**Hand-over after the customer visit: SF6 dead tank circuit breaker, three poles, outdoor**

A transmission utility is replacing old breakers in its line bays. It needs a breaker that switches the line, clears short circuits and measures the current on both sides of each pole. We should plan for 200 a year.

**Ratings:** 145 kV, 60 Hz, 2000 A, 650 kV impulse. It must break 40 kA within 50 ms, to IEC 62271-100.

**Site**
- The existing concrete blocks stay. Each is 1.8 x 1.8 m, and its top is 350 mm above the gravel.
- Two trade size 3 conduits, 130 mm apart, come up in front of the block. A 225 mm cable duct comes up on its left.
- Overall width is at most 4.4 m. Nothing may stand more than 4.8 m above the block, because of the overhead conductors.
- The crane lifts 3,500 kg, gas included.
- Air is at -20 to +40 °C, with rain and dust. The control cabinet must reach IP54.

**Safety distances**
- At least 1.4 m of air between live metal of different phases.
- At least 25 mm of creepage per kV.
- The lowest exposed insulator surface is at least 2.4 m above the block.

**Connections**
- Line terminals are NEMA four-hole pads, with 14.3 mm holes at 44.45 mm. The line may pull 1,250 N on a terminal.
- Earth connections are NEMA two-hole pads at two opposite corners.
- There are two 2000:5 current transformers on each bushing.
- The station supplies 125 V DC for control and 240 V AC for heating.

**Operation**
- All three poles switch together.
- There are two independent trip circuits.
- After closing, the breaker is ready to close again within 15 s. If the supply fails, one person can make it ready by hand.

**Cost:** works cost should stay below 60,000 dollars. The customer compares bids on price once the ratings are met.

---

## What the bay demands

Two demands pull against each other: 1.4 m of air between phases, and a block only 1.8 m wide. The main loads are:

- **Line pull:** 1,250 N acts 1,568 mm above the bushing's joint, which gives 1.96 kN m.
- **Gas:** I fill to 6 bar gauge. At -20 °C that falls to just under 0.60 MPa absolute, and SF6 condenses there only near 0.7 MPa.
- **Switching:** the contacts must part fast enough to clear in 50 ms, on stored energy that the station supply only has to release.

At 200 breakers a year there are 600 tanks and 1,200 bushings. That pays for patterns, simple moulds and jigs, but not for die casting.

## Spreading the terminals, not the tanks

| Question | Chosen | Rejected, and why |
|---|---|---|
| Pole stance | Tanks 840 apart, outer poles rolled 30° | Upright: caps 254 across need a pitch of 1,654, so the outer tanks' axes lie 754 beyond the block's edge. Rolled 45°: about 4.8 m wide |
| Tank | Cast aluminium | Steel of the same wall adds an estimated 700 kg, and magnetic losses |
| Drive | One mechanism, linked shafts | One per pole: three motors and three sets of latches against the cost aim |
| Energy store | Coil springs | Hydraulic: pump, high-pressure seals and an accumulator that weakens in the cold |
| Arc blast | Arc heat plus a small piston | Piston alone: the springs must supply all the pressure |

The bushings also lean 15° along the tank. The caps end up about 1,850 between centres, less two radii of 127, so about 1.6 m of air remains.

The tank axes lie 2,150 above the block. This puts the lowest exposed porcelain at 2.73 m and leaves room for the cabinet below the shaft. The terminals reach 4.31 m, so the overhead limit isn't touched.

## Parting the current in the right order

Each contact travels 120 mm. The main contacts part after about 14 mm and the arcing contacts after about 31 mm, so the arc burns on tungsten-copper and not on the silvered fingers. A PTFE nozzle directs the gas across it.

The conductor is a 60 x 15 aluminium tube of 2,120 mm², which carries 2000/2120 = 0.94 A/mm². Its lower end slides in a socket with 6 mm of end room, because the tube grows as it warms.

A 14 mm glass-epoxy pull rod takes the motion to each live contact. When the breaker is closed it lies on the contact's axis.

## Two springs and one cam

The closing spring works from 18.3 to 6.7 kN over 140 mm: 12.5 kN x 0.14 m = 1,750 J. The opening spring works from 12.5 to 4.4 kN over 120 mm: 8.45 kN x 0.12 m = 1,010 J. Closing therefore has 1.7 times the energy that it must store for the next trip.

- **Trip latch:** 12.5 kN on a 104 mm lever is 1,300 N m. At the latch's 100 mm arm that is 13 kN. The latch is a prop against a roller, so a small solenoid can release it. Two coils act on it.
- **Charging:** the spring asks for at most about 955 N m. The gearmotor gives 250 x 72/17 = 1,059 N m, of which I count on 1,000 after gear losses, at 28°/s.
- **Carry-over:** after closing, a one-way backstop holds the cam shaft where it comes to rest. What energy is left stays in the spring.
- **Opening stop:** an oil damper brakes the last 40 mm and is also the end stop.

Splined couplings time the poles, and clamp screws take out the splines' play. A collar on the opening rod bars the hand closing lever while the breaker is closed.

## Holding gas at 6 bar

In the plain barrel, a 12 mm wall at 188 mm radius sees 0.6 x 188/12 = 9.4 MPa. The neck openings are worse: their stress is still to be worked out before the tank's pattern is ordered, and each tank is pressure tested. A disc in the rear cover bursts at 1.2 MPa, and a deflector turns the jet aside.

The line pull alone bends the porcelain with about 2.1 MPa at the first shed's root, where it is 231 across with a 174 bore.

## Processes for 200 a year

| Pieces | Material | Process, and what it asks |
|---|---|---|
| Tanks, crank housings, contact carriers | Aluminium A356 | Sand cast: draft, cored rooms, stock on seats |
| Bushing flanges | Aluminium A356 | Sand cast, turned; grooves key the cement |
| Bushings | Porcelain | Turned, fired, ends ground for O-rings |
| Main contacts and fingers | Copper CuCr1Zr | Turned, silvered; fingers sawn |
| Arcing tips, tulips | Tungsten-copper | Pressed and infiltrated, turned |
| Nozzles, rod baffles | PTFE | Turned or routed |
| Bell cranks, forked levers, cam, cam shaft | 42CrMo4 | Investment cast; bores, seats, splines, keyways and the cam's track are cut |
| Latches, pawls | 16MnCr5 | Cut from plate, case hardened, finished in the bores; latches on their working faces too |
| Mechanism plates | S355 | Laser cut; bearing seats bored in one set-up |
| Frame | S235 | Sawn angle, jig drilled, galvanised |
| Cabinet, doors, hood | DC01 | Laser cut, bent, powder coated; louvres punched on a turret press |

## Bought, not made

I buy the gearmotor, solenoids, damper, backstop, bearings, shaft seals, rupture discs, gas valves, density monitor, switches, relays and terminals. Their ratings are proven, and 200 sets a year wouldn't repay our own.

## Building from the inside out

1. Weld the feet to the leg extensions and bolt up the frame.
2. Build each interrupter clean and slide it into its tank.
3. Bolt on the crank housing. Pin the pull rod in sight through its hand hole. Then fit the current transformers and bushings.
4. Set the middle pole. Couple each outer pole while it hangs from the crane, then bolt it down.
5. Build the mechanism, put it in the cabinet and hang the cabinet.
6. Connect drive rod, gas lines and wiring. Fit the hood and doors, evacuate, fill and test.
7. Connect conduits and duct at the site.

## Check against the brief

| Target | Verdict |
|---|---|
| Block 1.8 x 1.8 m | Met: feet cover 1,594 x 1,489 mm |
| Width 4.4 m, height 4.8 m | Met: 3.95 m and 4.31 m |
| Phase clearance 1.4 m | Met: about 1.6 m |
| Porcelain at 2.4 m | Met: 2.73 m |
| Creepage 3,625 mm | To be measured: estimated at 3,660 |
| Mass 3,500 kg | To be weighed: a sum by pieces gives about 3,110 kg, and 450 litres of gas at about 45 g each add 20, so I state 3,130 kg |
| 650 kV; 40 kA in 50 ms; 2000 A heating | To be tested |
| Ready in 15 s | To be tested: about 206°/28 = 7 s, even with the spring at its slackest and a full tooth of slack at the ratchet, but only if the motor's torque suffices |
| All poles together | Provided: one line of linked shafts; timing to be tested |
| Charging by hand | Provided: hexagon on the motor's second input; effort to be tested |
| Terminal pull 1,250 N | To be tested together with gas pressure |
| Terminal and earth pads; twelve current transformers; two trip circuits; supplies; conduits and duct | Met: 14.3 mm holes at 44.45 mm, earth pads at two opposite corners; two 2000:5 transformers on each of six bushings; a coil and a supply for each trip circuit; 125 V DC and 240 V AC; conduits 130 mm apart, duct 225 mm |
| -20 to +40 °C | Gas met; seals and mechanism to be tested |
| IP54 | To be tested |
| Works cost | Not costed: pieces, purchases and labour must be summed against the 60,000 dollars before release. Served by one shared mechanism, sand castings, bent sheet and bought controls |

These weak spots stay open:

- Creepage has only 1% in hand, which the porcelain's firing tolerance can use up. The sheds must reach further, or the maker must hold 3,625 mm as a minimum.
- The motor has only about 5% of torque in hand at the hardest point, on assumed gear losses. It must be measured at the lowest supply voltage; if it falls short, a stronger gearmotor is needed.

One risk stays open until it is tried on a charged spring, before release: letting down a part-charged closing spring. With the motor's supply off, the fitter must first finish the charge by hand, close the breaker and trip it; the 1,750 - 1,010 = 740 J left over then lifts the spring's seat by 75 mm at most. The jack nut under the seat can back off 85 mm, so it lowers the seat onto the guide nuts while backstop and pawl stay in place; from higher up it would run off its thread under load.

design.py (build123d, millimetres) builds the pieces and their assembly, and ends with product, the parts list, where each made piece names the folder of its shop programs. Its other words: bodies: what moves as one, the first standing still; joins: how the copies of a body hold; joints: a tree, each at 0 in the pose drawn; after: joints that move first; stops: copies that meet at the end of a range; loops: pins that close a linkage; couples: gears, screws, belts and cables; followers: pushed along until they touch; springs: their two ends; order: each copy with the way it comes from, and how far; show: about six seconds of the product at work; stands: false if it is held, hung or bolted down; mounted: what a wall, door or bench holds; along: threaded on before the wire is fixed; carries: the load of its use; yearly: how many are made in a year; spec: the ratings, loads, sizes and flows of such a product; drives: what moves each axis; tools: tool points with their payload; harnesses: wires and cables with their ends, holds and runs, cut to length; fills: oil, gas, sand, potting or vacuum in a vessel, not drawn. Part 1 of 8:

FILE: design.py
"""Three-pole SF6 dead tank circuit breaker, 145 kV, 2000 A, 40 kA. Drawn closed, with the closing spring charged."""
from collections import defaultdict
from math import acos, atan2, cos, degrees, hypot, pi, radians, sin, tan

from build123d import *


def polar(r, angle, centre=(0, 0)):
    return centre[0] + r * cos(radians(angle)), centre[1] + r * sin(radians(angle))


# ---------------------------------------------------------------- sizes

# Frame; z = 0 is the yard's gravel, and the feet are anchored on top of the site's foundation
FOUNDATION_H = 350
LEG_X, LEG_FRONT, LEG_REAR = 765, -650, 775
LEG_W, LEG_T, ROOT_R, GAUGE, FRAME_HOLE = 100, 10, 12, 60, 18  # EN 10056 angle
FOOT_W, FOOT_T, FOOT_OUT = 170, 20, 32
FOOT_TOP = FOUNDATION_H + FOOT_T
ANCHORS, ANCHOR_HOLE, ANCHOR_WASHER = [(105, 48), (48, 105)], 24, 3
SPLIT_Z, LEG_TOP = 975, 2200
SPLICE_W, SPLICE_T, SPLICE_L = 60, 15, 240
SPLICE_ZS = (880, 930, 1020, 1070)
LOW_CROSS, HIGH_CROSS = (460, 805), (1420, 2155)
BRACE_W, BRACE_T, BRACE_END = 60, 6, 30
RAIL_W, RAIL_T, RAIL_Z = 80, 8, 1255
RAIL_SLOTS, RAIL_SLOT_PITCH, RAIL_SLOT_L = 12, 100, 50
BEAM_HALF, BEAM_Z, BEAM_TOP = 950, HIGH_CROSS[1], LEG_TOP + LEG_T
SADDLE_HALF, SADDLE_XS, SADDLE_GAUGE = 930, (-840, 840), 50
TIE_X, TIE_W, TIE_H, TIE_T, TIE_BEND = 610, 90, 96, 6, 8
TIE_YS = (SADDLE_GAUGE + LEG_FRONT - LEG_T, LEG_REAR + LEG_T - SADDLE_GAUGE)
HALF_X, HALF_Y = LEG_X - GAUGE, (LEG_REAR - LEG_FRONT) / 2 - GAUGE
NEMA_PITCH, NEMA_HOLE = 44.45, 14.3  # NEMA CC 1 terminal pads
EARTH_X, EARTH_Z, EARTH_T, LUG_T = 45, 625, 12, 8
EARTH_WAY, EARTH_D, EARTH_BEND = [(0, 0, EARTH_Z - FOUNDATION_H - 60), (0, 0, 7), (220, 0, 7)], 14, 70
JUNCTION_X, JUNCTION_SCREWS = 385, (-45, 45)
TRAY_XS, TRAY_W, TRAY_H, TRAY_T, LANE_PITCH = (-500, -320, 290), 170, 25, 2, 40
TRAY_Z, TRAY_BOLT_Z, RUNG_W, RUNG_PITCH = BEAM_TOP + LEG_W + TRAY_T, BEAM_TOP + 50, 20, 150
RUNG_YS, TIE_SLOT = [RUNG_PITCH * k for k in range(-4, 5)], (10, 4)

# Tanks; y is measured from a tank's middle
PITCH, TANK_Z, ROLL = 840, 2500, 30
POLES = (-1, 0, 1)
TANK_HALF, TANK_R, TANK_END_R, TANK_WALL = 770, 200, 174, 12
BELLY_Y, WAIST_Y = 440, 640
BEAD_Y, BEAD_W, BEAD_H = 525, 16, 4
FLANGE_R, FLANGE_T, FLANGE_CIRCLE, FLANGE_BOLTS, FLANGE_LAND, LID_T = 192, 36, 170, 12, 146, 20
SEAT_R, SEAT_DEEP, MOUTH_R, SEAT_CIRCLE = 140, 20, 112, 126
SPIGOT_L, SPIGOT_WALL = 3, 5  # the crank housing is centred in the front seat
SEAT_SCREWS = {-1: 4, 1: 2}  # the front plate takes the thrust, the rear one only lies in its seat
TANK_RING = 296  # bore of the flange O-rings
GROOVE_IN, GROOVE_OUT, GROOVE_D = -1.6, 5, 3.9  # grooves for 5 mm cord, from the ring's bore
LUG_Y, LUG_W, LUG_R, LUG_CIRCLE, LUG_ROOT, LUG_ARC = 660, 25, 255, 228, 182, 110
STAMP, STAMP_W, STAMP_H = (-425, 28), 160, 230  # at the root of its draft
DRAFT = 0.022  # slope of cast faces that stand across the parting
BURST_CIRCLE, BURST_Y, BURST_R, BURST_SEAT_R, BURST_T = 62, 70, 32, 45, 3
BURST_RECESS, BURST_RING = 2.8, 74  # the disc's rim stands proud, so the vent ring clamps it on its O-ring
VENT_T, DEFLECTOR_W, DEFLECTOR_H, DEFLECTOR_T = 12, 90, 42, 2
BASKET_CIRCLE, BASKET_SCREWS, BASKET_Y, DOME_R = 88, 2, 44, 100

# Bushings; h is measured along a neck from the tank's axis
NECK_Y, LEAN = 330, 15
NECK_R, NECK_BORE, NECK_TOP, NECK_BLEND = 122, 110, 622, 12
LEDGE_H, LEDGE_R, LEDGE_CIRCLE, LEDGE_BOLTS = 300, 222, 205, 3
LEDGE_RIB_H, LEDGE_RIB_ROOT, LEDGE_RIB_TIP = 200, 16, 10
FLOOR_T, RIM_R, RIM_CIRCLE, RIM_SCREWS = 8, 355, 336, 12
FLOOR_TOP = LEDGE_H + FLOOR_T
CAN_R, CAN_H, CAN_T, COLLAR_R, COLLAR_H, CAN_HOLE = 314, 294, 2.5, 216, 324, 196
CT_IN, CT_OUT, CT_H, CT_BUILD, CT_PAD, CT_TIE_CIRCLE = 208, 275, 80, 6, 10, 290
CT_TURNS, CT_WIRE, CT_AMPS = 400, 2.5, 5  # 2000:5
CT_LEAD_R, CT_LEAD_ANGLES, CT_LEAD_Z, CT_CABLE_D = 293, (-10, 10), 50, 12
CT_GLANDS = [polar(CT_LEAD_R, a) for a in CT_LEAD_ANGLES]
BASE_R, BASE_T, BASE_H, BASE_CIRCLE, BASE_BOLTS = 190, 24, 146, 170, 12
PORCELAIN_L, FOOT_R, HEAD_R, PORCELAIN_WALL, CEMENT = 1466, 120, 80, 33, 8
SHEDS, SHED_FIRST, SHED_PITCH, SHED_LARGE, SHED_SMALL, SHED_EDGE = 17, 198, 70.5, 46, 31, 3.5
SHED_ROOT = 4  # the core is turned so much deeper between the sheds, for 25 mm of creepage a kV
BASE_KEYS, TOP_KEYS, CEMENT_KEY_W, CEMENT_KEY_D = (25, 65, 105), (12, 36), 12, 2  # grooves that key the cement to the flanges
FOOT_RING, HEAD_RING = 210, 123  # bores of the O-rings under and over the porcelain
CAP_R, CAP_T, CAP_CIRCLE, CAP_SCREWS, TOP_FLANGE_H = 127, 32, 108, 6, 60
CAP_H = NECK_TOP + PORCELAIN_L
PAD_W, PAD_T, PAD_H, PAD_FOOT = 90, 20, 115, 22
CAP_BOSS_R, CAP_BOSS_L, CONDUCTOR_PITCH, RELIEF = 42, 50, 2, 4
SHIELD_R, SHIELD_H, SHIELD_SEAT_R, SHIELD_FLANGE, SHIELD_SPIGOT, THROAT_R = 76, 192, 96, 3, 16, 84
CONDUCTOR_D, CONDUCTOR_BORE, SOCKET_H, SOCKET_FLOOR, SOCKET_L, SOCKET_WASHER = 60, 30, 102, 15, 60, 4
PLUG_D, PLUG_L, PLUG_ROOM = 58, 80, 6  # the conductor grows 2.4 into this room at full load
PLUG_BORE, PLUG_RECESS, PLUG_SPIGOT, WELD_BEVEL = 16, (30, 20), 30, 10
CONDUCTOR_H = SOCKET_H + SOCKET_FLOOR + SOCKET_WASHER + PLUG_ROOM
CONDUCTOR_L, CONDUCTOR_VENT = CAP_H - CONDUCTOR_H - PLUG_L, 5
BAND_L, BAND_RISE, BAND_T, BAND_H, BAND_GAP, BAND_PRESS = 20, 1.6, 0.3, 32, 0.3, 0.2  # louvre contact bands

INSULATOR_L, INSULATOR_R, INSULATOR_T, INSULATOR_CIRCLE = 190, 90, 22, 75
CARRIER_Y, CARRIER_R, SLEEVE_R = TANK_HALF - SEAT_DEEP - INSULATOR_L, 95, 86
SLEEVE_Y0, SLEEVE_Y1, SLEEVE_LAP, SLEEVE_SEAT, SLEEVE_BORE, SLEEVE_SCREWS = -290, 250, 25, 30, 84, 3
SCREW_SHIELD_R, SCREW_SHIELD_L, SCREW_SHIELD_FLOOR = 108, 50, 3.5
PISTON_Y, PISTON_T, PISTON_THREAD, FINE_PITCH = -115, 18, 96, 1.5
GUIDE_BAND_Z, GUIDE_BAND_W, GUIDE_BAND_T, ROD_BUSH_D, ROD_BUSH_L = 4, 10, 1.5, 40, 30
CYLINDER_Y, CYLINDER_L, CYLINDER_R, CYLINDER_BORE, CYLINDER_HEAD, CONTACT_CIRCLE = 105, 245, 70, 62, 14, 60
ROD_EYE_Y, ROD_R, DIVIDER_Y, DIVIDER_T, PORT_CIRCLE = -310, 18, 38, 12, 39
PORT_D, PORT_PLACES, VALVE_W, VALVE_T = 9, 18, 13, 1.5  # two of the places take the valve's screws
RELIEF_PORT_D, RELIEF_PORTS, RELIEF_CIRCLE, LEDGE_PORT_D, LEDGE_PORTS, LEDGE_PORT_CIRCLE = 10, 12, 27, 14, 10, 35.5
PISTON_SPIGOT, VALVE_LIFT, RELIEF_LIFT, RELIEF_T, RELIEF_SPRING_L = 14, 4.5, 6, 3, 28
RELIEF_Y, NOSE_BAND_Y = PISTON_Y - PISTON_SPIGOT, PISTON_Y - BAND_L - 3
RELIEF_LEDGE_Y = RELIEF_Y - RELIEF_T - RELIEF_SPRING_L
RELIEF_SPRING = {"outer": 54, "wire": 3, "active_coils": 2.5, "free_length": 66}  # opens at 0.1 MPa, which is 3.3 kN on the three pistons
CONTACT_R, FIXED_Y, FINGER_CIRCLE, FINGER_RIM, FINGERS = 50, SLEEVE_Y1 - SLEEVE_LAP, 68, 75, 20
FINGER_FLANGE, FINGER_PILOT, CONTACT_PILOT, PILOT_L, CONTACT_SHIELD_R = 9, 116, 134, 3, 82
PIN_R, PIN_TIP_Y, BRIDGE_Y, BRIDGE_T, TIP_L, TIP_SPIGOT = 9, 145, 320, 20, 45, 10
ROD_THREAD, ROD_NOSE, ROD_BORE, ROD_BORE_END, ROD_VENT = 30, 15, 20, -296, 11
FORK_GAP, FORK_DEEP = 14.6, 40
HOLDER_THREAD, HOLDER_L, HOLDER_TOP, HOLDER_FLATS = 42, 14, 26, 36
TULIP_Z, TULIP_TOP, TULIP_R, TULIP_FOOT_R, TULIP_BORE_R = 18, 80, 17, 15.5, 13
NOZZLE_THROAT, NOZZLE_L = TULIP_TOP + 20, TULIP_TOP + 100
SLIT, SLIT_R, TULIP_FINGERS, TULIP_ROOT, FINGER_L = 1, 25, 8, 28, 84
SLIT_END = (CONTACT_R + SLIT_R - 2, -FINGER_FLANGE - SLIT_R - 3)  # where the saw's centre stops
FINGER_PRELOAD, TULIP_PRELOAD = 0.5, 0.4  # how far the closed contacts spread each finger
END_SHIELD_SEAT, END_SHIELD_LAP, END_SHIELD_GAP, END_SHIELD_L, PULL_ROD_T, EYE_BUSH_D, EYE_BUSH_L = 93, 16, 0.4, 42, 14, 14, 12
EXHAUST_YS, EXHAUST_W, SPOT_FACE, SOCKET_SEAT = (430, 490), 50, 34, 90
SCALLOPS, SCALLOP, SCALLOP_CIRCLE = 6, 36, 94  # gas ways to the rupture disc, 1.25 times its area
END_SHIELD_R, END_SHIELD_BORE, END_SHIELD_HEEL, END_SHIELD_NOSE = MOUTH_R - 2, INSULATOR_R + 1, 14, 16  # 24 kV/mm on the nose at 650 kV
BAFFLE_T, ROD_BAFFLE_D, ROD_BAFFLE_T, ROD_SLOT, ROD_RISE = 4, 100, 6, (41, 16), 3
LINK_PIN_L, CIRCLIP_T, CIRCLIP_GROOVE, CIRCLIP_GROOVE_W, PULL_ROD_LEAD = 28, 1, 12.5, 1.1, 2  # DIN 472 for bore 12
CIRCLIP_Z = LINK_PIN_L / 2 + 0.1

# Crank housings and shafts
CRANK_R, FORK_ROOT, SWING = 120, 58, 60
STROKE = 2 * CRANK_R * sin(radians(SWING / 2))
SHAFT_Y, SHAFT_Z, SHAFT_D = -880, TANK_Z - CRANK_R * cos(radians(SWING / 2)), 40
TIGHT, SHRUNK, SLIP = 0.02, 0.06, 0.04  # over and under the hole: m6, t6 and f7 in H7
CRANK_ANGLE, LEVER_ANGLE = 90 - SWING / 2, 180 - SWING / 2
CRANK_PIN = polar(CRANK_R, CRANK_ANGLE, (SHAFT_Y, SHAFT_Z))
PULL_ROD_L = hypot(ROD_EYE_Y - CRANK_PIN[0], TANK_Z - CRANK_PIN[1])
HOUSING_HALF, HOUSING_L, HOUSING_LOW, HOUSING_HIGH, HOUSING_WALL, HOUSING_STEP = 56, 210, -148, 56, 10, 32
BOSS_R, BOSS_X, BEARING_X, SEAL_CAP_T, SEAL_CIRCLE, SEAL_SCREWS, PORT_X = 50, 90, 62, 14, 42, 3, 60
SHAFT_WAY, CAP_GROOVE, CAP_GROOVE_D, SEAL_D, SEAL_L = 60, (-8, -4), 63.2, 55, 12
RING_LEAD = 3  # the taper that eases a cap's O-ring into its bore
HAND_HOLE, PORT_FACE, PORT_CAP_T, PORT_CAP_R, PORT_RECESS, PORT_WALL = (-77, -4), 58, 8, 48, 44, 22  # from the middle of the flange face
GAS_PORT = (HAND_HOLE[0] - TANK_HALF, HAND_HOLE[1] + TANK_Z)
COUPLING_X, COUPLING_L, COUPLING_D, CROSS_PIN = 165, 110, 76, 12
CLAMP_OFF, CLAMP_SEAT, CLAMP_DEEP, CLAMP_SLIT, CLAMP_ZS = 26, 16, 34, 2, (-39, -13, 13, 39)
SPLINES, SPLINE_BORE, SPLINE_W, SPLINE_PLAY, SPLINE_FLOOR, SPLINE_L, SPLINE_CUTTER = 8, 36, 7, 0.1, 16.5, COUPLING_L / 2, 12  # ISO 14, 8 x 36 x 40
DRIVE_X = PITCH / 2

# Cabinet, doors and hood
CAB_HALF, CAB_FRONT, CAB_BACK, CAB_Z0, CAB_Z1, CAB_T = 925, -1190, -720, 990, 2215, 3
CAB_D, CEILING = CAB_BACK - CAB_FRONT, CAB_Z1 - CAB_T
JAMB, SILL, MULLION_HALF, MULLION_D, EAVES = 75, 35, 45, 20, 38
DOOR_X0, DOOR_X1, DOOR_Z0, DOOR_Z1, DOOR_Y, DOOR_D, DOOR_T = 16, 884, 996, 2202, -1215, 22, 2
DOOR_W, DOOR_H, DOOR_X, DOOR_Z = DOOR_X1 - DOOR_X0, DOOR_Z1 - DOOR_Z0, (DOOR_X0 + DOOR_X1) / 2, (DOOR_Z0 + DOOR_Z1) / 2
DOOR_SWING, HINGE_OFF, KNUCKLE_L, KNUCKLE_GAP, HINGE_ZS = 105, 14, 22, 0.5, (DOOR_Z - 500, DOOR_Z, DOOR_Z + 500)
HINGE_X, HINGE_Y = DOOR_X1 + HINGE_OFF, CAB_FRONT - HINGE_OFF
HINGE_PIN, HINGE_HOLE, HINGE_PIN_L, HINGE_HEAD, HINGE_HEAD_H = 8, 8.2, 3 * KNUCKLE_L + 2, 14, 4
WINDOW_W, WINDOW_H, WINDOW_R = 328, 312, 68
WINDOWS = {-1: (-622, 1390), 1: (500, 2002)}
HANDLE_X, HANDLE_Z, TONGUE_T = 106, DOOR_Z, 4
TONGUE_W, TONGUE_RAMP, GASKET_W, GASKET_WALL = 28, (18, 8), 18, 2
HANDLE_REACH = CAB_FRONT + MULLION_D - DOOR_Y
HASP_ZS, HASP_FLOOR, HASP_EYE, TAB_T, TAB_FLANGE = (DOOR_Z - 390, DOOR_Z + 375), 25, 39, 4, 25
BUTTON, BUTTON_TRAVEL, DEVICE_HOLE = (430, 1625), 6, 22.5
RATING, RATING_W, RATING_H = (460, 1137), 340, 174
RATING_RIVETS = [(a * (RATING_W / 2 - 10), b * (RATING_H / 2 - 10)) for a in (-1, 1) for b in (-1, 1)]
STAY_DOOR, STAY_POST, STAY_Z, STAY_T = (700, -1165), (560, -1140), 1045, 4
STAY_BOSS, STAY_DROP, STAY_HEAD, STAY_CATCH = 14, 4, 18, 6
CONDUIT_XS, CONDUIT_Y, CONDUIT_D, CONDUIT_SET, HUB_L = (0, 130), -1000, 89, 70, 70
CONNECTOR_Z, CONNECTOR_L, CONNECTOR_SEAT, CONNECTOR_D, CONDUIT_THREAD, CONDUIT_PITCH = 165, 85, 35, 118, 22, 3.175  # NPT 3
ADAPTER_D, ADAPTER_L, ADAPTER_SOCKET, STUB_WALL = 103, 123, 70, 5.5
RISER, RISER_D, RISER_WALL, RISER_TOP, RISER_BAND_Z = (-1090, -455), 225, 9, 850, 710
ENTRY_T, ENTRY_GASKET_T, ENTRY_LAP = 6, 2, 30  # gland plate under the floor
ENTRY_Z = CAB_Z0 - ENTRY_GASKET_T - ENTRY_T
ENTRY, ENTRY_W, ENTRY_D = (sum(CONDUIT_XS) / 2, CONDUIT_Y + 40), 480, 260
ENTRY_SCREWS = [(a * (ENTRY_W - ENTRY_LAP) / 2, b * (ENTRY_D - ENTRY_LAP) / 2) for a in (-1, 0, 1) for b in (-1, 1)]
RISER_SPIGOT, RISER_SPIGOT_L, RISER_SEAL_Z = 200, 65, RISER_TOP - 55
SUPPLY_GLAND, SUPPLY_D, STATION_DS, CABLE_SEAL_L = (-870, 1210), 16, (14, 11), 30
FEED_D, FEED_BORE, FEED_BEND, FEED_SEAT = 33.4, 27, 100, 14  # liquid-tight conduit, trade size 1, from the riser to the back wall
BOOT_D, UPSTAND_WALL, UPSTAND_H, BOOT_L, BOOT_T, BOOT_FOLDS = 114, 3, 15, 148, 1.5, 5
LOUVRE, BREATHER = (-880, 2135), (-935, 1085)
LOUVRE_PLATE, LOUVRE_T, LOUVRE_L, LOUVRE_W, LOUVRE_H, LOUVRE_YS = (160, 124), 1.5, 70, 14, 9, (-33, -11, 11, 33)
FILTER, FILTER_T, FILTER_WALL, FILTER_STUD = (104, 116), 8, 3, 66  # the mat is 10 thick when free
EYES = [(x, y) for x in (-880, 880) for y in (-1120, -800)]
HOOD_TOP, HOOD_T, HOOD_REAR, GUSSET_Y, GUSSET_Z = 2567, 2, -812, -860, 2340
HOOD_SLOT, HOOD_SCREW_XS, HOOD_SCREW_Y, HOOD_BOLT_XS, HOOD_BOLT_Y = (245, 675), (-620, -300, 300, 620), -832, (-620, 0, 620), -1172
HOOD_RAIL_W, HOOD_RAIL_T, HOOD_RAIL_Z, RAIL_BOSS = 50, 5, 90, 28
PANEL_X, PANEL_Z, PANEL_W, PANEL_H, PANEL_T, STANDOFF, STANDOFF_T = -450, 1610, 740, 1040, 3, 25, 4
PANEL_SCREWS = [(a * (PANEL_W / 2 - 20), b * (PANEL_H / 2 - 20)) for a in (-1, 1) for b in (-1, 1)]
DIN_L, DIN_ROWS, DUCT_ROWS, DUCT_LINK, ROW_SCREWS = 640, (400, 140, -60, -250), (40, -160), 100, (-300, 300)
TERMINAL_WAYS, TERMINAL_PITCH, TERMINAL_H, CLAMP_Z, DUCT_PITCH = 12, 8.2, 62, 20, 20
DEVICES = {"F": ("Miniature breaker", 36, 88, 2), "K": ("Contactor", 45, 78, 4), "R": ("Relay", 30, 80, 4), "T": ("Thermostat", 34, 62, 2),
           "X": ("Terminal strip", TERMINAL_WAYS * TERMINAL_PITCH, TERMINAL_H, TERMINAL_WAYS), "E": ("Earth terminal", 4 * TERMINAL_PITCH, TERMINAL_H, 4),
           "S": ("Shorting strip", TERMINAL_WAYS * TERMINAL_PITCH, TERMINAL_H, TERMINAL_WAYS), "H": ("Cabinet lamp", 120, TERMINAL_H, 4)}  # width, height and ways
SWITCH_Y, SWITCH_W, SWITCH_H, SWITCH_XS, SWITCH_SCREW_Y, SWITCH_SCREWS = -1110, 420, 340, (-690, -570), 35, (-130, 130)
HEATERS, HEATER_Z, HEATER_SCREWS = (-200, 200), 1058, (-90, 90)
DUCT_W, DUCT_H, DUCT_BEAD, DUCT_COVER_T = 40, 60, 0.6, 1.2
DOOR_SWITCH_Z, SWITCH_LUG_T = 1130, 6
LINTEL_STUD, DOOR_STUD, STUD_COLLAR, RING_T = (810, 2193), (740, 2050), 3, 1

# Gas lines
TUBE_D, TUBE_WALL, TUBE_Z, TUBE_BEND, VALVE_X = 8, 1, 2548, 20, 16
POST_H, CLIP_XS, CLIP_REACH, CLIP_T = STAY_Z - CAB_Z0 - CAB_T, (-50, -650), 18, 0.5
MANIFOLD_X, MANIFOLD_Y, MANIFOLD_W, PORT_PITCH, PORT_DEEP, GALLERY_L, DIAL_DROP = 560, -1120, 40, 30, 15.5, 95, 80

MECH_X, MECH_GAP, PLATE_T = 560, 60, 25
MECH_OUT, PINION_Z = MECH_GAP + PLATE_T, PLATE_T + 4
MECH_FRONT, MECH_BACK, MECH_Z0, MECH_Z1, BASE_PLATE_T = -1090, -735, 1630, 2205, 20
ABUTMENT_Z = MECH_Z0 - BASE_PLATE_T
OUTPUT, CAM = (SHAFT_Y, 2030), (-950, 1840)
MODULE, WHEEL_TEETH, PINION_TEETH, PINION_ANGLE = 4, 72, 17, -40
PINION = polar(MODULE * (WHEEL_TEETH + PINION_TEETH) / 2, PINION_ANGLE, CAM)
HUB_HALF, HUB_R, HUB_NOSE_R, HUB_BLEND, CAM_HALF, KEY_W, KEY_H, KEY_SUNK, KEYWAY_D = 58, 35, 27, 3, 10, 12, 8, 5, 3.3
WHEEL_W, WHEEL_Z, WHEEL_BORE, WHEEL_HOLE, WHEEL_HOLES = 25, 4 - HUB_HALF, 55, 64, [polar(85, 30 + 120 * k) for k in range(3)]
PINION_W, PINION_BORE, PINION_KEY, BACKLASH, HOB_R = 29, 30, 8, 0.3, 1.6
RATCHET_TEETH, RATCHET_R, RATCHET_ROOT, RATCHET_BLEND, RATCHET_LAND, RATCHET_SLEEVE, END_PLAY = 18, 58, 45.5, 3.3, 2.5, 50, 0.5
PAWL_L, PAWL_R, PAWL_WEDGE, PAWL_BELLY, PAWL_NOSE, PAWL_LIFT, PAWL_TS = 48, 16, 70, 5, 22, 12, {"Drive": 14, "Holding": 20}
PAWL_TIPS = {"Drive": (49.4, -0.1, 15), "Holding": (142, 116, 35)}  # radius and angle of each tip, and its pawl's lean from the tangent
PAWL_PIN_SEAT, PAWL_PIN_HEAD, PAWL_PIN_L, PAWL_POST, PAWL_POST_D, PAWL_POST_H = 18, 26, 24, (34, -33), 14, 16
PAWL_SPRING, PAWL_SPRING_L, PAWL_SPRING_Z, PAWL_SPRING_SEAT = {"outer": 8, "wire": 0.8, "active_coils": 10, "free_length": 28}, 21, 7.5, 8.5  # 8 to 15 N
BACKSTOP_BORE, BACKSTOP_RACE, BACKSTOP_ZS, BACKSTOP_D, BACKSTOP_W = 65, 82, (CAM_HALF + 4, HUB_HALF - 4), 134, 25
BACKSTOP_SCREWS, BACKSTOP_CIRCLE, BACKSTOP_GRIP = 8, 58, 14
BACKSTOP_KEY_W, BACKSTOP_KEY_H, BACKSTOP_KEY_L, BACKSTOP_KEY_SUNK = 18, 11, 36, 7  # DIN 6885
BACKSTOP_KEY_Z = sum(BACKSTOP_ZS) / 2
GEARBOX_D, GEARBOX_L, MOTOR_D, MOTOR_L = 120, 145, 102, 215
PINION_HUB_D, PINION_HUB_L, MOTOR_SPIGOT, MOTOR_FLANGE_T, CAM_SPLINE_END = 50, 23, 80, 12, 36
THROW_PIN_D, THROW_COLLAR, THROW_BLEND, SEAT_BLEND, KEEPER_D = 30, 42, 2, 1.5, 38
BEARING_SEAT, BEARING_SHOULDER, NEEDLE_SHOULDER, TANG_W, TANG_SLOT = 21, 80, 22, 4, 8
ROLLER_SEAT, LEVER_SEAT, HUB_KEY, LEVER_KEY = 42, 39, 110, 80  # the output shaft steps down from its middle
ROLLER_ARM, ROLLER_ANGLE, ROLLER_R, ROLLER_W, TRIP_ROLLER_R = 90, 170, 30, 25, 23.5
LIFT_FROM, LIFT_TO, DWELL_TO, LOWER_TO, CAM_NOSE = 10, 130, 136, 163, 166  # degrees of the cam
OVERTRAVEL = 0.8  # degrees by which the cam carries the output shaft past closed: 1.4 at the trip roller
OVERRUN = CRANK_R * sin(radians(OVERTRAVEL))  # room for it at the contacts
CAM_PIN_HOLES = [polar(65, 20), polar(65, 130), polar(95, -60), polar(130, -130)]  # they locate and hold the cam while its track is milled
THROW, PAST_CENTRE, CLOSING_X, WEB_X, WEB_T = 70, 5.5, MECH_X + 132, MECH_OUT + 3, 28
TRIP_ARM, CLOSE_ARM, CATCH_R, PROP, LATCH_T, LATCH_LIFT, CLOSE_PLANE = 100, 60, 17.5, 180, 15, 11, 22
LATCH_BORE, LATCH_JOURNAL, RELIEF_DEEP, STOP_PIN, SPRING_SEAT, BAR_W = 20, 18, 0.3, 10, 12.5, 20
TRIP_PROP, TRIP_BITE, TRIP_BORE, TRIP_TAIL, TRIP_TAIL_W, TRIP_PIN, TRIP_BAR = 150, 5, 32, (-30, -120), 14, 8, (70, 59)
BUFFER_D, BUFFER_L, BUFFER_ARM, TRIP_LIFT = 16, 20, 75, 13.5
TRIP_PIVOT, CLOSE_PIVOT = (OUTPUT[0] - TRIP_PROP, OUTPUT[1] + TRIP_ARM), (CAM[0] - CLOSE_ARM, CAM[1] - PROP)
TAIL, LATCH_STOP, LATCH_BAR, LATCH_SPRING_L, BAR_FLOOR = 70, (-15, -45), (26, 60), 50, 3
HAND_ARM, HAND_T, HAND_BORE, HAND_X = 105, 10, 16, MECH_OUT + 0.5
INTERLOCK, COLLAR_D, COLLAR_L, COLLAR_CONE = (50.5, 60), 35, 20, 26  # the hand lever's pin, and the collar that bars it
COIL_W, COIL_L, COIL_AMPS, CLOSE_COIL_X = 54, 80, 6, 17
COIL_XS, COIL_SCREWS, COIL_REACH, COIL_STROKE, COIL_PLATE_T = (-28, 28), [(-19, 19), (19, -19)], 40, 11, 15
TRIP_COIL_Z = TRIP_PIVOT[1] + TRIP_TAIL[1]
EYE_W, EYE_L, EYE_THREAD, EYE_PITCH, PIN_D, KEEPER_T = 20, 75, 48, 21, 20, 3
OPENING_X, DAMPER_X = DRIVE_X + EYE_PITCH, DRIVE_X - EYE_PITCH
OUTPUT_PIN, DRIVE_PIN = polar(CRANK_R, LEVER_ANGLE, OUTPUT), polar(CRANK_R, LEVER_ANGLE, (SHAFT_Y, SHAFT_Z))
THROW_PIN = polar(THROW, 90 + PAST_CENTRE, CAM)
SPRING_L, SEAT_T, SEAT_PIN, GUIDE_D, GUIDE_BORE, GUIDE_OFF, GUIDE_SPIGOT = 360, 16, 35, 16, 16.2, 25, 18
SEAT_FORK_D, SEAT_GAP, SEAT_WAY, GUIDE_BOSS = 68, 38, (36, 46), 75
TRUNNION_D, TRUNNION_FLATS, TRUNNION_HOLE, TRUNNION_BUSH_D, TRUNNION_BUSH_L, JACK_START = 30, 22, 17, 34, 10, 20
CLOSING_SPRING = {"outer": 170, "wire": 23, "active_coils": 10.5, "free_length": 580}  # ends ground; 18.3 to 6.7 kN, 1740 J
OPENING_SPRING = {"outer": 120, "wire": 18, "active_coils": 14.5, "free_length": 545}  # ends ground; 12.5 to 4.4 kN, 1010 J
LATCH_SPRING = {"outer": 12, "wire": 1.8, "active_coils": 14, "free_length": 56}  # 7 N/mm
SEAT_Z, CLOSING_TRAVEL, OPENING_TRAVEL = ABUTMENT_Z - SPRING_L, 2 * THROW + 1, STROKE + 5
CLOSING_PIN, OPENING_PIN, DAMPER_PIN = (CAM[0], SEAT_Z + SEAT_PIN), (OUTPUT_PIN[0], SEAT_Z + SEAT_PIN), (OUTPUT_PIN[0], MECH_Z0 + SEAT_PIN)
DRIVE_FORK, OUTPUT_FORK, DAMPER_FORK, DAMPER_SPARE = 45, 88, 45, 4
DAMPER_R, DAMPER_ENDS, DAMPER_FLOOR = 26, (80, 270), 90  # from its eye
FLAG_X, FLAG_R, FLAG_ANGLE, FLAG_W, FLAG_T, FLAG_CIRCLE = 366, 200, 153, 60, 2, 10
CHARGE_X, CHARGE_R, CHARGE_ANGLE, CHARGE_W = MECH_OUT + 2, 85, 145, 16
BASE_XS, BASE_FRONT = (-190, 225), -145
GUARD_T, GUARD_H, GUARD_REAR, GUARD_SCREW_Y, GUARD_SLOT, GUARD_PITCH = 1.5, 560, 130, 45, (8, 440), 24
EDGE_X = MECH_GAP + PLATE_T / 2
BASE_SCREW_YS, BACK_SCREW_ZS, FRONT_SCREW_ZS = (-1070, -835, -765), (1670, 1910, 2110), (1930, 2020)
MECH_BOLT_XS, MECH_LOW_BOLT_XS, MECH_LOW_BOLT_Z, COUNTER_X, COUNTER_Z = (MECH_X - 145, MECH_X), (MECH_X - 145, HALF_X), 1655, 57, 1898
FIXING_XS, FIXING_ZS, STIFFENER_W, STIFFENER_T, STIFFENER_GAUGE, STIFFENER_END = (463, 753), (1810, 2070), 50, 5, 32, 10
UPPER_HANGERS, LOWER_HANGERS = (-625, *MECH_BOLT_XS), (-625, 625)
MOTOR_SCREWS, AUX_SCREWS, LIMIT_SCREWS = [(a, b) for a in (-62, 62) for b in (-38, 38)], [(-58, 0), (58, 0)], [(128, -14), (128, 14)]
LIMIT_ANGLE, LIMIT_TRAVEL, LIMIT_REST = 90 + PAST_CENTRE + 3, 3, 0.25  # it cuts the motor off 1.5 degrees past dead centre

# Wiring: free lengths of the CT cables in the can, outdoors and in the cabinet; bridges for cable ties on the back wall, the side walls and the right door
GLAND_ROWS, GLAND_Y, GLAND_PITCH, GLAND_PAD_T = ((-500, 1), (-320, -1), (290, -1)), -765, 40, 8  # middle and way of each pole's four roof glands
CT_TAILS = (78, 175)
CT_SPANS = (705, 735, 790, 835, 565, 580, 650, 710, 800, 850, 910, 955)
CT_LANDINGS, CT_ENTRY, CT_CROSSINGS = (RUNG_YS[1], RUNG_YS[4]), 220, (385, 335, 290, 245)
CT_DROPS = (185, 185, 190, 190, 205, 200, 200, 195, 300, 330, 360, 400)
STRAP_L, STATION_LENGTHS = 380, (575, 605)
ARM_X, ARM_Z, ARM_L, ARM_W, ARM_PITCH = 40, 2125, 160, 25, 20
LOOM_BRIDGES, BUTTON_BRIDGES = [(0, 1910), (280, 2070), (170, 1720, -90), (300, 1545), (500, 1545)], [(20, 1140), (400, 1140), (780, 1140)]
SIDE_BRIDGE, DOOR_BRIDGES, SWITCH_TIE = (-1110, 1220), [(800, 1545, -90), (580, BUTTON[1], 180)], (SWITCH_W - 14, -120)
LOOM_Y, LOOM_WINDOW_Z, LOOM_Z, LOOM_TIE_Z = -810, 2164, 2169, 2191
LOOM_TIES = [(y, LOOM_TIE_Z) for y in (-1010, -1070)]  # holes for cable ties in the side plates
FLEX_DS = {2: 7, 3: 7.5, 4: 8, 6: 9.5}  # diameters of the control cables by their cores
COLOURS = {"F5 IN 1": "brown", "F5 IN 2": "blue", "L": "brown", "HEAT": "brown", "N": "blue", "PE": "green-yellow"}  # the DC control wires are grey

# Standard parts: across flats, head and nut heights; socket head diameters; bore, outside, width and inner ring of bearings
HEX = {6: (10, 4, 5.2), 8: (13, 5.3, 6.8), 10: (16, 6.4, 8.4), 12: (18, 7.5, 10.8), 16: (24, 10, 14.8), 20: (30, 12.5, 18)}
SOCKET_HEAD = {4: 7, 5: 8.5, 6: 10, 8: 13, 10: 16, 12: 18, 16: 24}
BEARINGS = {"NJ1008": (40, 68, 15, 47), "NJ308": (40, 90, 23, 52), "NJ406": (30, 90, 23, 45)}
BEARING_RIB, NEEDLE_D, NEEDLE_L = 4, 26, 20  # rib of an NJ308; outside and width of an NK 18/20

# Turns that point a piece's z along an axis of the product
HERE, DOWN, RIGHT, LEFT, FRONT, REAR = Pos(), Rot(180, 0, 0), Rot(0, 90, 0), Rot(0, -90, 0), Rot(90, 0, 0), Rot(-90, 0, 0)
SIDE, AXIAL = Location(Plane.YZ), Location(Plane.ZX)  # z to +x with y up; z to +y with x up
CUT = Mode.SUBTRACT


# ---------------------------------------------------------------- sketches and features


def corner_arc(before, corner, after):
    """Start, middle and end of a corner's radius; a chamfer is two points, and a sharp corner one."""
    p = Vector(*corner[:2])
    if len(corner) < 3:
        return [p]
    a, b = (Vector(*before[:2]) - p).normalized(), (Vector(*after[:2]) - p).normalized()
    half, r = acos(a.dot(b)) / 2, corner[2]
    if r < 0:
        return [p - a * r, p - b * r]
    return [p + a * (r / tan(half)), p + (a + b).normalized() * (r / sin(half) - r), p + b * (r / tan(half))]


def outline(points, plane=Plane.XY):
    """A closed sketch through corners (u, v), (u, v, radius) or (u, v, -chamfer)."""
    if sum(a[0] * b[1] - b[0] * a[1] for a, b in zip(points, [*points[1:], points[0]])) < 0:
        points = points[::-1]
    arcs = [corner_arc(points[k - 2], points[k - 1], points[k]) for k in range(len(points))]
    edges = []
    for arc, following in zip(arcs, [*arcs[1:], arcs[0]]):
        edges += [Edge.make_three_point_arc(*arc)] if len(arc) == 3 else [Edge.make_line(*arc)] if len(arc) == 2 else []
        edges += [Edge.make_line(arc[-1], following[0])] if (arc[-1] - following[0]).length > 1e-6 else []
    with BuildSketch(plane) as sketch:
        add(Face(Wire(edges)))
    return sketch.sketch


def strip(points, t, r, plane=Plane.XY):
    """The section of a bent sheet: one face runs through the points, the thickness lies to its left, r is the inside radius."""
    ways = [(Vector(*b[:2]) - Vector(*a[:2])).normalized() for a, b in zip(points, points[1:])]
    near, far = [], []
    for p, a, b in zip(points, [ways[0], *ways], [*ways, ways[-1]]):
        q = Vector(*p[:2]) + Vector(-a.Y - b.Y, a.X + b.X) * (t / (1 + a.dot(b)))
        bend, inside = a.cross(b).Z, p[2] if len(p) > 2 else r
        radii = [(), ()] if abs(bend) < 1e-6 else [(inside + t * (bend > 0),), (inside + t * (bend < 0),)]
        near.append((*p[:2], *radii[0]))
        far.append((q.X, q.Y, *radii[1]))
    return outline(near + far[::-1], plane)


def rounded(w, h, r, plane=Plane.XY, at=(0, 0)):
    with BuildSketch(plane) as sketch, Locations(at):
        RectangleRounded(w, h, r)
    return sketch.sketch


def slot(a, b, w, plane=Plane.XY):
    with BuildSketch(plane) as sketch:
        SlotCenterPoint(((a[0] + b[0]) / 2, (a[1] + b[1]) / 2), b, w)
    return sketch.sketch


def arm(hub_r, length, end_r, angle=0, plane=Plane.XY):
    """A lever's outline: two circles and their tangents."""
    end, lean = polar(length, angle), degrees(acos((hub_r - end_r) / length))
    with BuildSketch(plane) as sketch:
        with BuildLine():
            hub = ThreePointArc(*[polar(hub_r, angle + a) for a in (lean, 180, -lean)])
            tip = ThreePointArc(*[polar(end_r, angle + a, end) for a in (-lean, 0, lean)])
            Line(hub @ 1, tip @ 0)
            Line(tip @ 1, hub @ 0)
        make_face()
    return sketch.sketch


def gear_outline(teeth, start=0, plane=Plane.XY):
    """Involute teeth of 20 degrees with the hob's root radius; the first is centred on the angle start."""
    pitch, step = MODULE * teeth / 2, 360 / teeth
    base, root, tip = pitch * cos(radians(20)), pitch - 1.25 * MODULE, pitch + MODULE
    involute = lambda r: tan(acos(base / r)) - acos(base / r)
    half = lambda r: degrees((pi * MODULE / 2 - BACKLASH) / (2 * pitch) + involute(pitch) - involute(max(r, base)))
    flank = lambda r, s: polar(r, step / 2 + s * (step / 2 - half(r)))
    with BuildLine() as gap:
        for s in (-1, 1):
            ThreePointArc(*[flank(r, s) for r in (max(root, base), pitch, tip)])
            if root < base:
                Line(flank(root, s), flank(base, s))
        ThreePointArc(*[flank(root, s) for s in (-1, 0, 1)])
        Line(flank(tip, -1), flank(tip, 1))
    face = Face(gap.wire())
    face = face.fillet_2d(HOB_R + (pitch - root - HOB_R) ** 2 / pitch, face.vertices().sort_by_distance((0, 0, 0))[:2])
    tooth = [*face.edges().sort_by_distance((0, 0, 0))[:-1], Edge.make_three_point_arc(*[polar(tip, s * half(tip)) for s in (-1, 0, 1)])]
    with BuildSketch(plane) as sketch:
        add(Face(Wire([edge.rotate(Axis.Z, start + step * k) for k in range(teeth) for edge in tooth])))
    return sketch.sketch


def level(z):
    return Plane.XY.offset(z)


def spots(points, z=0):
    return [Pos(x, y, z) for x, y in points]


def circle(n, r, start=0, z=0, on=HERE):
    """n places evenly on a bolt circle."""
    return [on * Rot(0, 0, start + 360 * k / n) * Pos(r, 0, z) for k in range(n)]


def turn(points, on=HERE, mode=Mode.ADD):
    """Revolves a section of (r, z) corners about the z of a place."""
    revolve(on * outline(points, Plane.XZ), Axis.Z.located(on), mode=mode)


def boss(d, z0, z1, places=(HERE,), mode=Mode.ADD):
    with Locations(*[p * Pos(0, 0, (z0 + z1) / 2) for p in places]):
        Cylinder(d / 2, abs(z1 - z0), mode=mode)


def drill(d, z0, z1, places=(HERE,)):
    boss(d, z0, z1, places, CUT)


def block(xs, ys, zs, places=(HERE,), mode=Mode.ADD):
    with Locations(*[p * Pos(sum(xs) / 2, sum(ys) / 2, sum(zs) / 2) for p in places]):
        Box(*[abs(b - a) for a, b in (xs, ys, zs)], mode=mode)


def hexagon(flats, z0, z1):
    extrude(outline([polar(flats / 2 / cos(pi / 6), 60 * k) for k in range(6)], level(z0)), z1 - z0)


def angle_section(w, t, plane=Plane.XY, corner=(0, 0), ways=(1, 1)):
    return outline([(corner[0] + ways[0] * u, corner[1] + ways[1] * v) for u, v in [(0, 0), (w, 0), (w, t), (t, t), (t, w), (0, w)]], plane)


def keyway(z0, z1, d=SHAFT_D, w=KEY_W):
    block((0, d / 2 + KEYWAY_D), (-w / 2, w / 2), (z0, z1), mode=CUT)


def keyseat(z, length, d=SHAFT_D, w=KEY_W, sunk=KEY_SUNK):
    """A seat for a DIN 6885 key on the +x side of a shaft along z."""
    extrude(slot((0, z - (length - w) / 2), (0, z + (length - w) / 2), w, Plane.YZ.offset(d / 2 - sunk)), KEY_H, mode=CUT)


def spline_way():
    """The bore of a hub with straight-sided splines; the first groove points along x."""
    with BuildSketch() as sketch:
        with PolarLocations(SHAFT_D / 2, SPLINES):
            Rectangle(SHAFT_D / 2, SPLINE_W)
        Circle(SHAFT_D / 2, mode=Mode.INTERSECT)
        Circle(SPLINE_BORE / 2)
    return sketch.sketch


def splined_bore(z0, z1):
    extrude(level(z0) * spline_way(), z1 - z0, (0, 0, 1), mode=CUT)


def splined_end(z0, z1):
    """The cutter runs along both flanks of each spline."""
    side = (SPLINE_W - SPLINE_PLAY + SPLINE_CUTTER) / 2
    for s in (-1, 1):
        cut = slot((s * side, z0), (s * side, z1), SPLINE_CUTTER, Plane.YZ.offset(SPLINE_FLOOR))
        for place in circle(SPLINES, 0):
            extrude(place * cut, SPLINE_W, mode=CUT)


def circlip_grooves(on):
    drill(CIRCLIP_GROOVE, CIRCLIP_Z, CIRCLIP_Z + CIRCLIP_GROOVE_W, [on, on * DOWN])


def port(d, depth, places):
    """A blind hole with a fine thread, and the point of its drill."""
    core = (d - FINE_PITCH) / 2
    for place in places:
        turn([(0, 0), (d / 2, 0), (d / 2, -depth), (core, -depth), (0, -depth - 0.6 * core)], place, CUT)


def ring_groove(bore, on):
    """A face groove for an O-ring of 5 mm cord, squeezed by 22%; the ring lies against the outer wall, where the gas pushes it."""
    turn([(bore / 2 + GROOVE_IN, 0), (bore / 2 + GROOVE_OUT, 0), (bore / 2 + GROOVE_OUT, -GROOVE_D), (bore / 2 + GROOVE_IN, -GROOVE_D)], on, CUT)


def feet(piece):
    """The edges along which bosses stand on the level faces of a piece that has no holes yet."""
    return [edge for face in piece.faces().filter_by(Plane.XY) for wire in face.inner_wires() for edge in wire.edges()]


def sleeve(outer, inner, length):
    with BuildPart() as piece:
        boss(outer, 0, length)
        drill(inner, 0, length)
    return piece.part


def bent_tube(points, d, bore, radius):
    with BuildPart() as piece:
        with BuildLine() as path:
            FilletPolyline(*points, radius=radius)
        with BuildSketch(Plane(points[0], z_dir=Vector(points[1]) - Vector(points[0]))):
            Circle(d / 2)
            if bore:
                Circle(bore / 2, mode=CUT)
        sweep(path=path.wire())
    return piece.part


# ---------------------------------------------------------------- standard parts


def make_bolt(d, length):
    with BuildPart() as piece:
        hexagon(HEX[d][0], 0, HEX[d][1])
        turn([(HEX[d][0] / 2 - 0.1, HEX[d][1]), (HEX[d][0], HEX[d][1]), (HEX[d][0], HEX[d][1] - 0.3 * HEX[d][0])], mode=CUT)
        boss(d, -length, 0)
    return piece.part


def make_screw(d, length):
    with BuildPart() as piece:
        boss(SOCKET_HEAD[d], 0, d)
        boss(d, -length, 0)
        extrude(outline([polar(0.46 * d, 60 * k) for k in range(6)], level(d)), -0.55 * d, mode=CUT)
    return piece.part


def make_set_screw(d, length):
    with BuildPart() as piece:
        turn([(0, -length), (d / 2, -length, -d / 10), (d / 2, 0), (0, 0)])
        extrude(outline([polar(0.29 * d, 60 * k) for k in range(6)]), -d / 2, mode=CUT)
    return piece.part


def make_nut(d, height=None, flats=None):
    with BuildPart() as piece:
        hexagon(flats or HEX[d][0], 0, height or HEX[d][2])
        drill(d, 0, height or HEX[d][2])
    return piece.part


def make_ring_nut(d):
    return make_nut(d, 5, d + 6)


def make_anchor_nut():
    with BuildPart() as piece:
        boss(42, 0, ANCHOR_WASHER)
        hexagon(HEX[20][0], 0, 20)
        drill(20, 0, 20)
    return piece.part


def make_dowel(d, length):
    with BuildPart() as piece:
        boss(d, 0, length)
        chamfer(piece.edges().filter_by(GeomType.CIRCLE), d / 10)
    return piece.part


def make_link_pin():
    """Its thread takes a handle that puts it in and draws it out."""
    with BuildPart() as piece:
        add(make_dowel(CROSS_PIN, LINK_PIN_L))
        drill(6, LINK_PIN_L - 12, LINK_PIN_L)
    return piece.part


def make_circlip():
    r = CIRCLIP_GROOVE / 2
    with BuildPart() as piece:
        revolve(outline([(r - 1.7, 0), (r, 0), (r, CIRCLIP_T), (r - 1.7, CIRCLIP_T)], Plane.XZ), Axis.Z, 310)
    return piece.part


def make_coiled_pin():
    return sleeve(CROSS_PIN + SLIP, 6, 60)

def make_anchor():
    with BuildPart() as piece:
        boss(20, -50, 0)
    return piece.part


def make_rivet():
    with BuildPart() as piece:
        turn([(0, 2.4), (2.4, 1.9), (3.5, 0), (2, 0), (2, -3), (3.5, -3), (2.4, -4.9), (0, -5.4)])
    return piece.part


def make_o_ring(bore, cord):
    with BuildPart() as piece:
        turn([polar(cord / 2, a, ((bore + cord) / 2, 0)) for a in range(0, 360, 30)])  # the round cord has twelve sides
    return piece.part


def make_roller_race(number):
    """The inner ring of an NJ bearing. It parts from the rollers, so that each ring is pressed home by itself."""
    bore, _, width, race = BEARINGS[number]
    with BuildPart() as piece:
        turn([(bore / 2, 0, -SEAT_BLEND), (race / 2 + 3, 0), (race / 2 + 3, BEARING_RIB), (race / 2, BEARING_RIB), (race / 2, width), (bore / 2, width, -SEAT_BLEND)])
    return piece.part


def make_roller_bearing(number):
    """The outer ring of an NJ bearing with its rollers."""
    _, outside, width, race = BEARINGS[number]
    with BuildPart() as piece:
        add(sleeve(outside, race + SLIP, width))
        drill(0.8 * outside, 0, BEARING_RIB + 0.1)
    return piece.part


def make_needle_bearing():
    return sleeve(NEEDLE_D + TIGHT, LATCH_JOURNAL + SLIP, NEEDLE_L)


def make_key(length, w=KEY_W, h=KEY_H):
    with BuildPart() as piece:
        extrude(slot((-(length - w) / 2, 0), ((length - w) / 2, 0), w), h)
    return piece.part


def make_gland():
    with BuildPart() as piece:
        turn([(0, -10), (10, -10), (10, 6), (13, 6), (13, 28, -3), (0, 28)])
        hexagon(26, 0, 4)
        drill(CT_CABLE_D, -10, 28)
    return piece.part


# ---------------------------------------------------------------- frame


def leg_holes(heights, gauge=GAUGE):
    """Bolt holes through both flanges of an upright angle."""
    drill(FRAME_HOLE, 0, LEG_T, [p for z in heights for p in (Pos(gauge, 0, z) * REAR, Pos(0, gauge, z) * RIGHT)])


def make_foot():
    with BuildPart() as piece:
        extrude(rounded(FOOT_W, FOOT_W, 6, at=(FOOT_W / 2 - FOOT_OUT,) * 2), FOOT_T)
        drill(ANCHOR_HOLE, 0, FOOT_T, spots(ANCHORS))
    return piece.part


def make_leg_extension():
    with BuildPart() as piece:
        extrude(angle_section(LEG_W, LEG_T), SPLIT_Z - FOOT_TOP)
        leg_holes([z - FOOT_TOP for z in (*LOW_CROSS, *SPLICE_ZS[:2])])
        drill(NEMA_HOLE, 0, LEG_T, [Pos(EARTH_X, 0, EARTH_Z - FOOT_TOP + s * NEMA_PITCH / 2) * REAR for s in (-1, 1)])
    return piece.part


def make_leg():
    """Ends below the root radius of the beam, which its bolts carry."""
    with BuildPart() as piece:
        extrude(angle_section(LEG_W, LEG_T), LEG_TOP - ROOT_R - SPLIT_Z)
        leg_holes([z - SPLIT_Z for z in (*SPLICE_ZS[2:], RAIL_Z, MECH_LOW_BOLT_Z, *HIGH_CROSS)])
    return piece.part


def make_splice():
    """A tapped fish plate inside each flange of a leg, clear of its root radius."""
    with BuildPart() as piece:
        block((-SPLICE_W / 2, SPLICE_W / 2), (-SPLICE_L / 2, SPLICE_L / 2), (0, SPLICE_T))
        drill(16, 0, SPLICE_T, [Pos(0, z - SPLIT_Z, 0) for z in SPLICE_ZS])
    return piece.part


def bar(half, holes, w=BRACE_W, t=BRACE_T, end=BRACE_END):
    """An angle along x that lies on z = 0, its standing flange along the upper edge."""
    extrude(angle_section(w, t, Plane.YZ, (w / 2, 0), (-1, 1)), half + end, both=True)
    drill(FRAME_HOLE, 0, t, [Pos(k * half, 0, 0) for k in holes])


def brace(half, heights):
    with BuildPart() as piece:
        bar(hypot(half, (heights[1] - heights[0]) / 2), (-1, 0, 1))
    return piece.part


def make_front_brace():
    return brace(HALF_X, LOW_CROSS)


def make_side_brace():
    return brace(HALF_Y, LOW_CROSS)


def make_upper_brace():
    return brace(HALF_Y, HIGH_CROSS)


def make_brace_spacer():
    return sleeve(45, FRAME_HOLE, LEG_T)


def make_side_rail():
    with BuildPart() as piece:
        bar(HALF_Y, (-1, 1), end=GAUGE)
    return piece.part


def make_slotted_rail():
    with BuildPart() as piece:
        bar(HALF_Y, (-1, 1), end=GAUGE)
        with BuildSketch(), GridLocations(RAIL_SLOT_PITCH, 0, RAIL_SLOTS, 1):
            SlotOverall(RAIL_SLOT_L, FRAME_HOLE)
        extrude(amount=BRACE_T, mode=CUT)
    return piece.part


def make_cross_rail():
    with BuildPart() as piece:
        bar(HALF_X, (-1, 1), RAIL_W, RAIL_T)
        drill(FRAME_HOLE, 0, RAIL_T, [Pos(x, 0, 0) for x in LOWER_HANGERS])
        drill(9, 0, RAIL_T, [Pos(JUNCTION_X + x, 0, 0) for x in JUNCTION_SCREWS])
    return piece.part


def make_mechanism_rail():
    """Spans the front legs behind the cabinet, and takes the thrust of the mechanism's foot."""
    with BuildPart() as piece:
        bar(HALF_X, (-1, 1), LEG_W, LEG_T)
        drill(FRAME_HOLE, 0, LEG_T, [Pos(-MECH_LOW_BOLT_XS[0], 0, 0)])
    return piece.part


def make_beam():
    """Bolted across the legs, its heel at the origin. One drilling serves at front and rear."""
    with BuildPart() as piece:
        extrude(angle_section(LEG_W, LEG_T, Plane.YZ, ways=(1, -1)), BEAM_HALF, both=True)
        drill(FRAME_HOLE, 0, LEG_T, [Pos(x, 0, BEAM_Z - BEAM_TOP) * REAR for x in (-HALF_X, HALF_X, *UPPER_HANGERS)])
        drill(FRAME_HOLE, -LEG_T, 0, [Pos(x, SADDLE_GAUGE, 0) for x in (*SADDLE_XS, -TIE_X, TIE_X)])
    return piece.part


def saddle_holes():
    return [polar(LUG_CIRCLE, -90 + s * ROLL / 2, (k * PITCH, TANK_Z)) for k in POLES for s in (-1, 1)]


def make_saddle():
    with BuildPart() as piece:
        extrude(angle_section(LEG_W, LEG_T, Plane.YZ), SADDLE_HALF, both=True)
        drill(FRAME_HOLE, 0, LEG_T, [Pos(x, SADDLE_GAUGE, 0) for x in (*SADDLE_XS, -TIE_X, TIE_X)])
        drill(FRAME_HOLE, 0, LEG_T, [Pos(x, 0, z - BEAM_TOP) * REAR for x, z in saddle_holes()])
        drill(8, 0, LEG_T, [Pos(x, 0, TRAY_BOLT_Z - BEAM_TOP) * REAR for x in TRAY_XS])
    return piece.part


def tray_ends():
    return LEG_T - LUG_Y, LUG_Y + LUG_W


def make_cable_tray():
    """A ladder between the saddles for one pole's CT cables; its front flange stands on the saddle. z = 0 is its top."""
    (front, rear), half, deep = tray_ends(), TRAY_W / 2, TRAY_Z - BEAM_TOP - LEG_T
    with BuildPart() as piece:
        extrude(strip([(rear, -deep), (rear, 0), (front, 0), (front, -deep)], TRAY_T, TRAY_T, Plane.YZ), half - 2 * TRAY_T, both=True)
        extrude(strip([(half, -TRAY_H), (half, 0), (-half, 0), (-half, -TRAY_H)], TRAY_T, TRAY_T, Plane.XZ.offset(2 * TRAY_T - rear)), rear - front - 4 * TRAY_T)
        with BuildSketch(), GridLocations(0, RUNG_PITCH, 1, len(RUNG_YS) - 1):
            RectangleRounded(TRAY_W - 26, RUNG_PITCH - RUNG_W, 5)
        extrude(amount=-TRAY_T, mode=CUT)
        with BuildSketch(), GridLocations(LANE_PITCH / 2, RUNG_PITCH, 8, len(RUNG_YS)):
            SlotOverall(*TIE_SLOT, rotation=90)
        extrude(amount=-TRAY_T, mode=CUT)
        drill(9, front, rear, [Pos(0, 0, TRAY_BOLT_Z - TRAY_Z) * REAR])
    return piece.part


def make_top_tie():
    """Runs along x under an outer tank. Its flat ends reach under the beams, whose underside is z = 0."""
    half, edge = (TIE_YS[1] - TIE_YS[0]) / 2, TIE_W / 2
    with BuildPart() as piece:
        extrude(strip([(-edge, -TIE_T), (edge, -TIE_T), (edge, TIE_H - TIE_T)], TIE_T, TIE_BEND, Plane.YZ), half - SADDLE_GAUGE - LUG_W - 25, both=True)
        extrude(rounded(2 * (half + BRACE_END), TIE_W - 20, 6, at=(0, -10)), -TIE_T)
        drill(FRAME_HOLE, -TIE_T, 0, circle(2, half))
    return piece.part


def make_upper_spacer():
    return sleeve(50, FRAME_HOLE, LEG_FRONT - LEG_T - CAB_BACK)


def make_lower_spacer():
    return sleeve(50, FRAME_HOLE, LEG_FRONT + LEG_T - CAB_BACK)


def make_leg_spacer():
    return sleeve(50, FRAME_HOLE, LEG_FRONT - CAB_BACK)


def nema_pair():
    return [Pos(0, s * NEMA_PITCH / 2, 0) for s in (-1, 1)]


def make_earth_pad():
    """NEMA two-hole pad."""
    with BuildPart() as piece:
        extrude(rounded(50, 90, 3), EARTH_T)
        drill(NEMA_HOLE, 0, EARTH_T, nema_pair())
    return piece.part
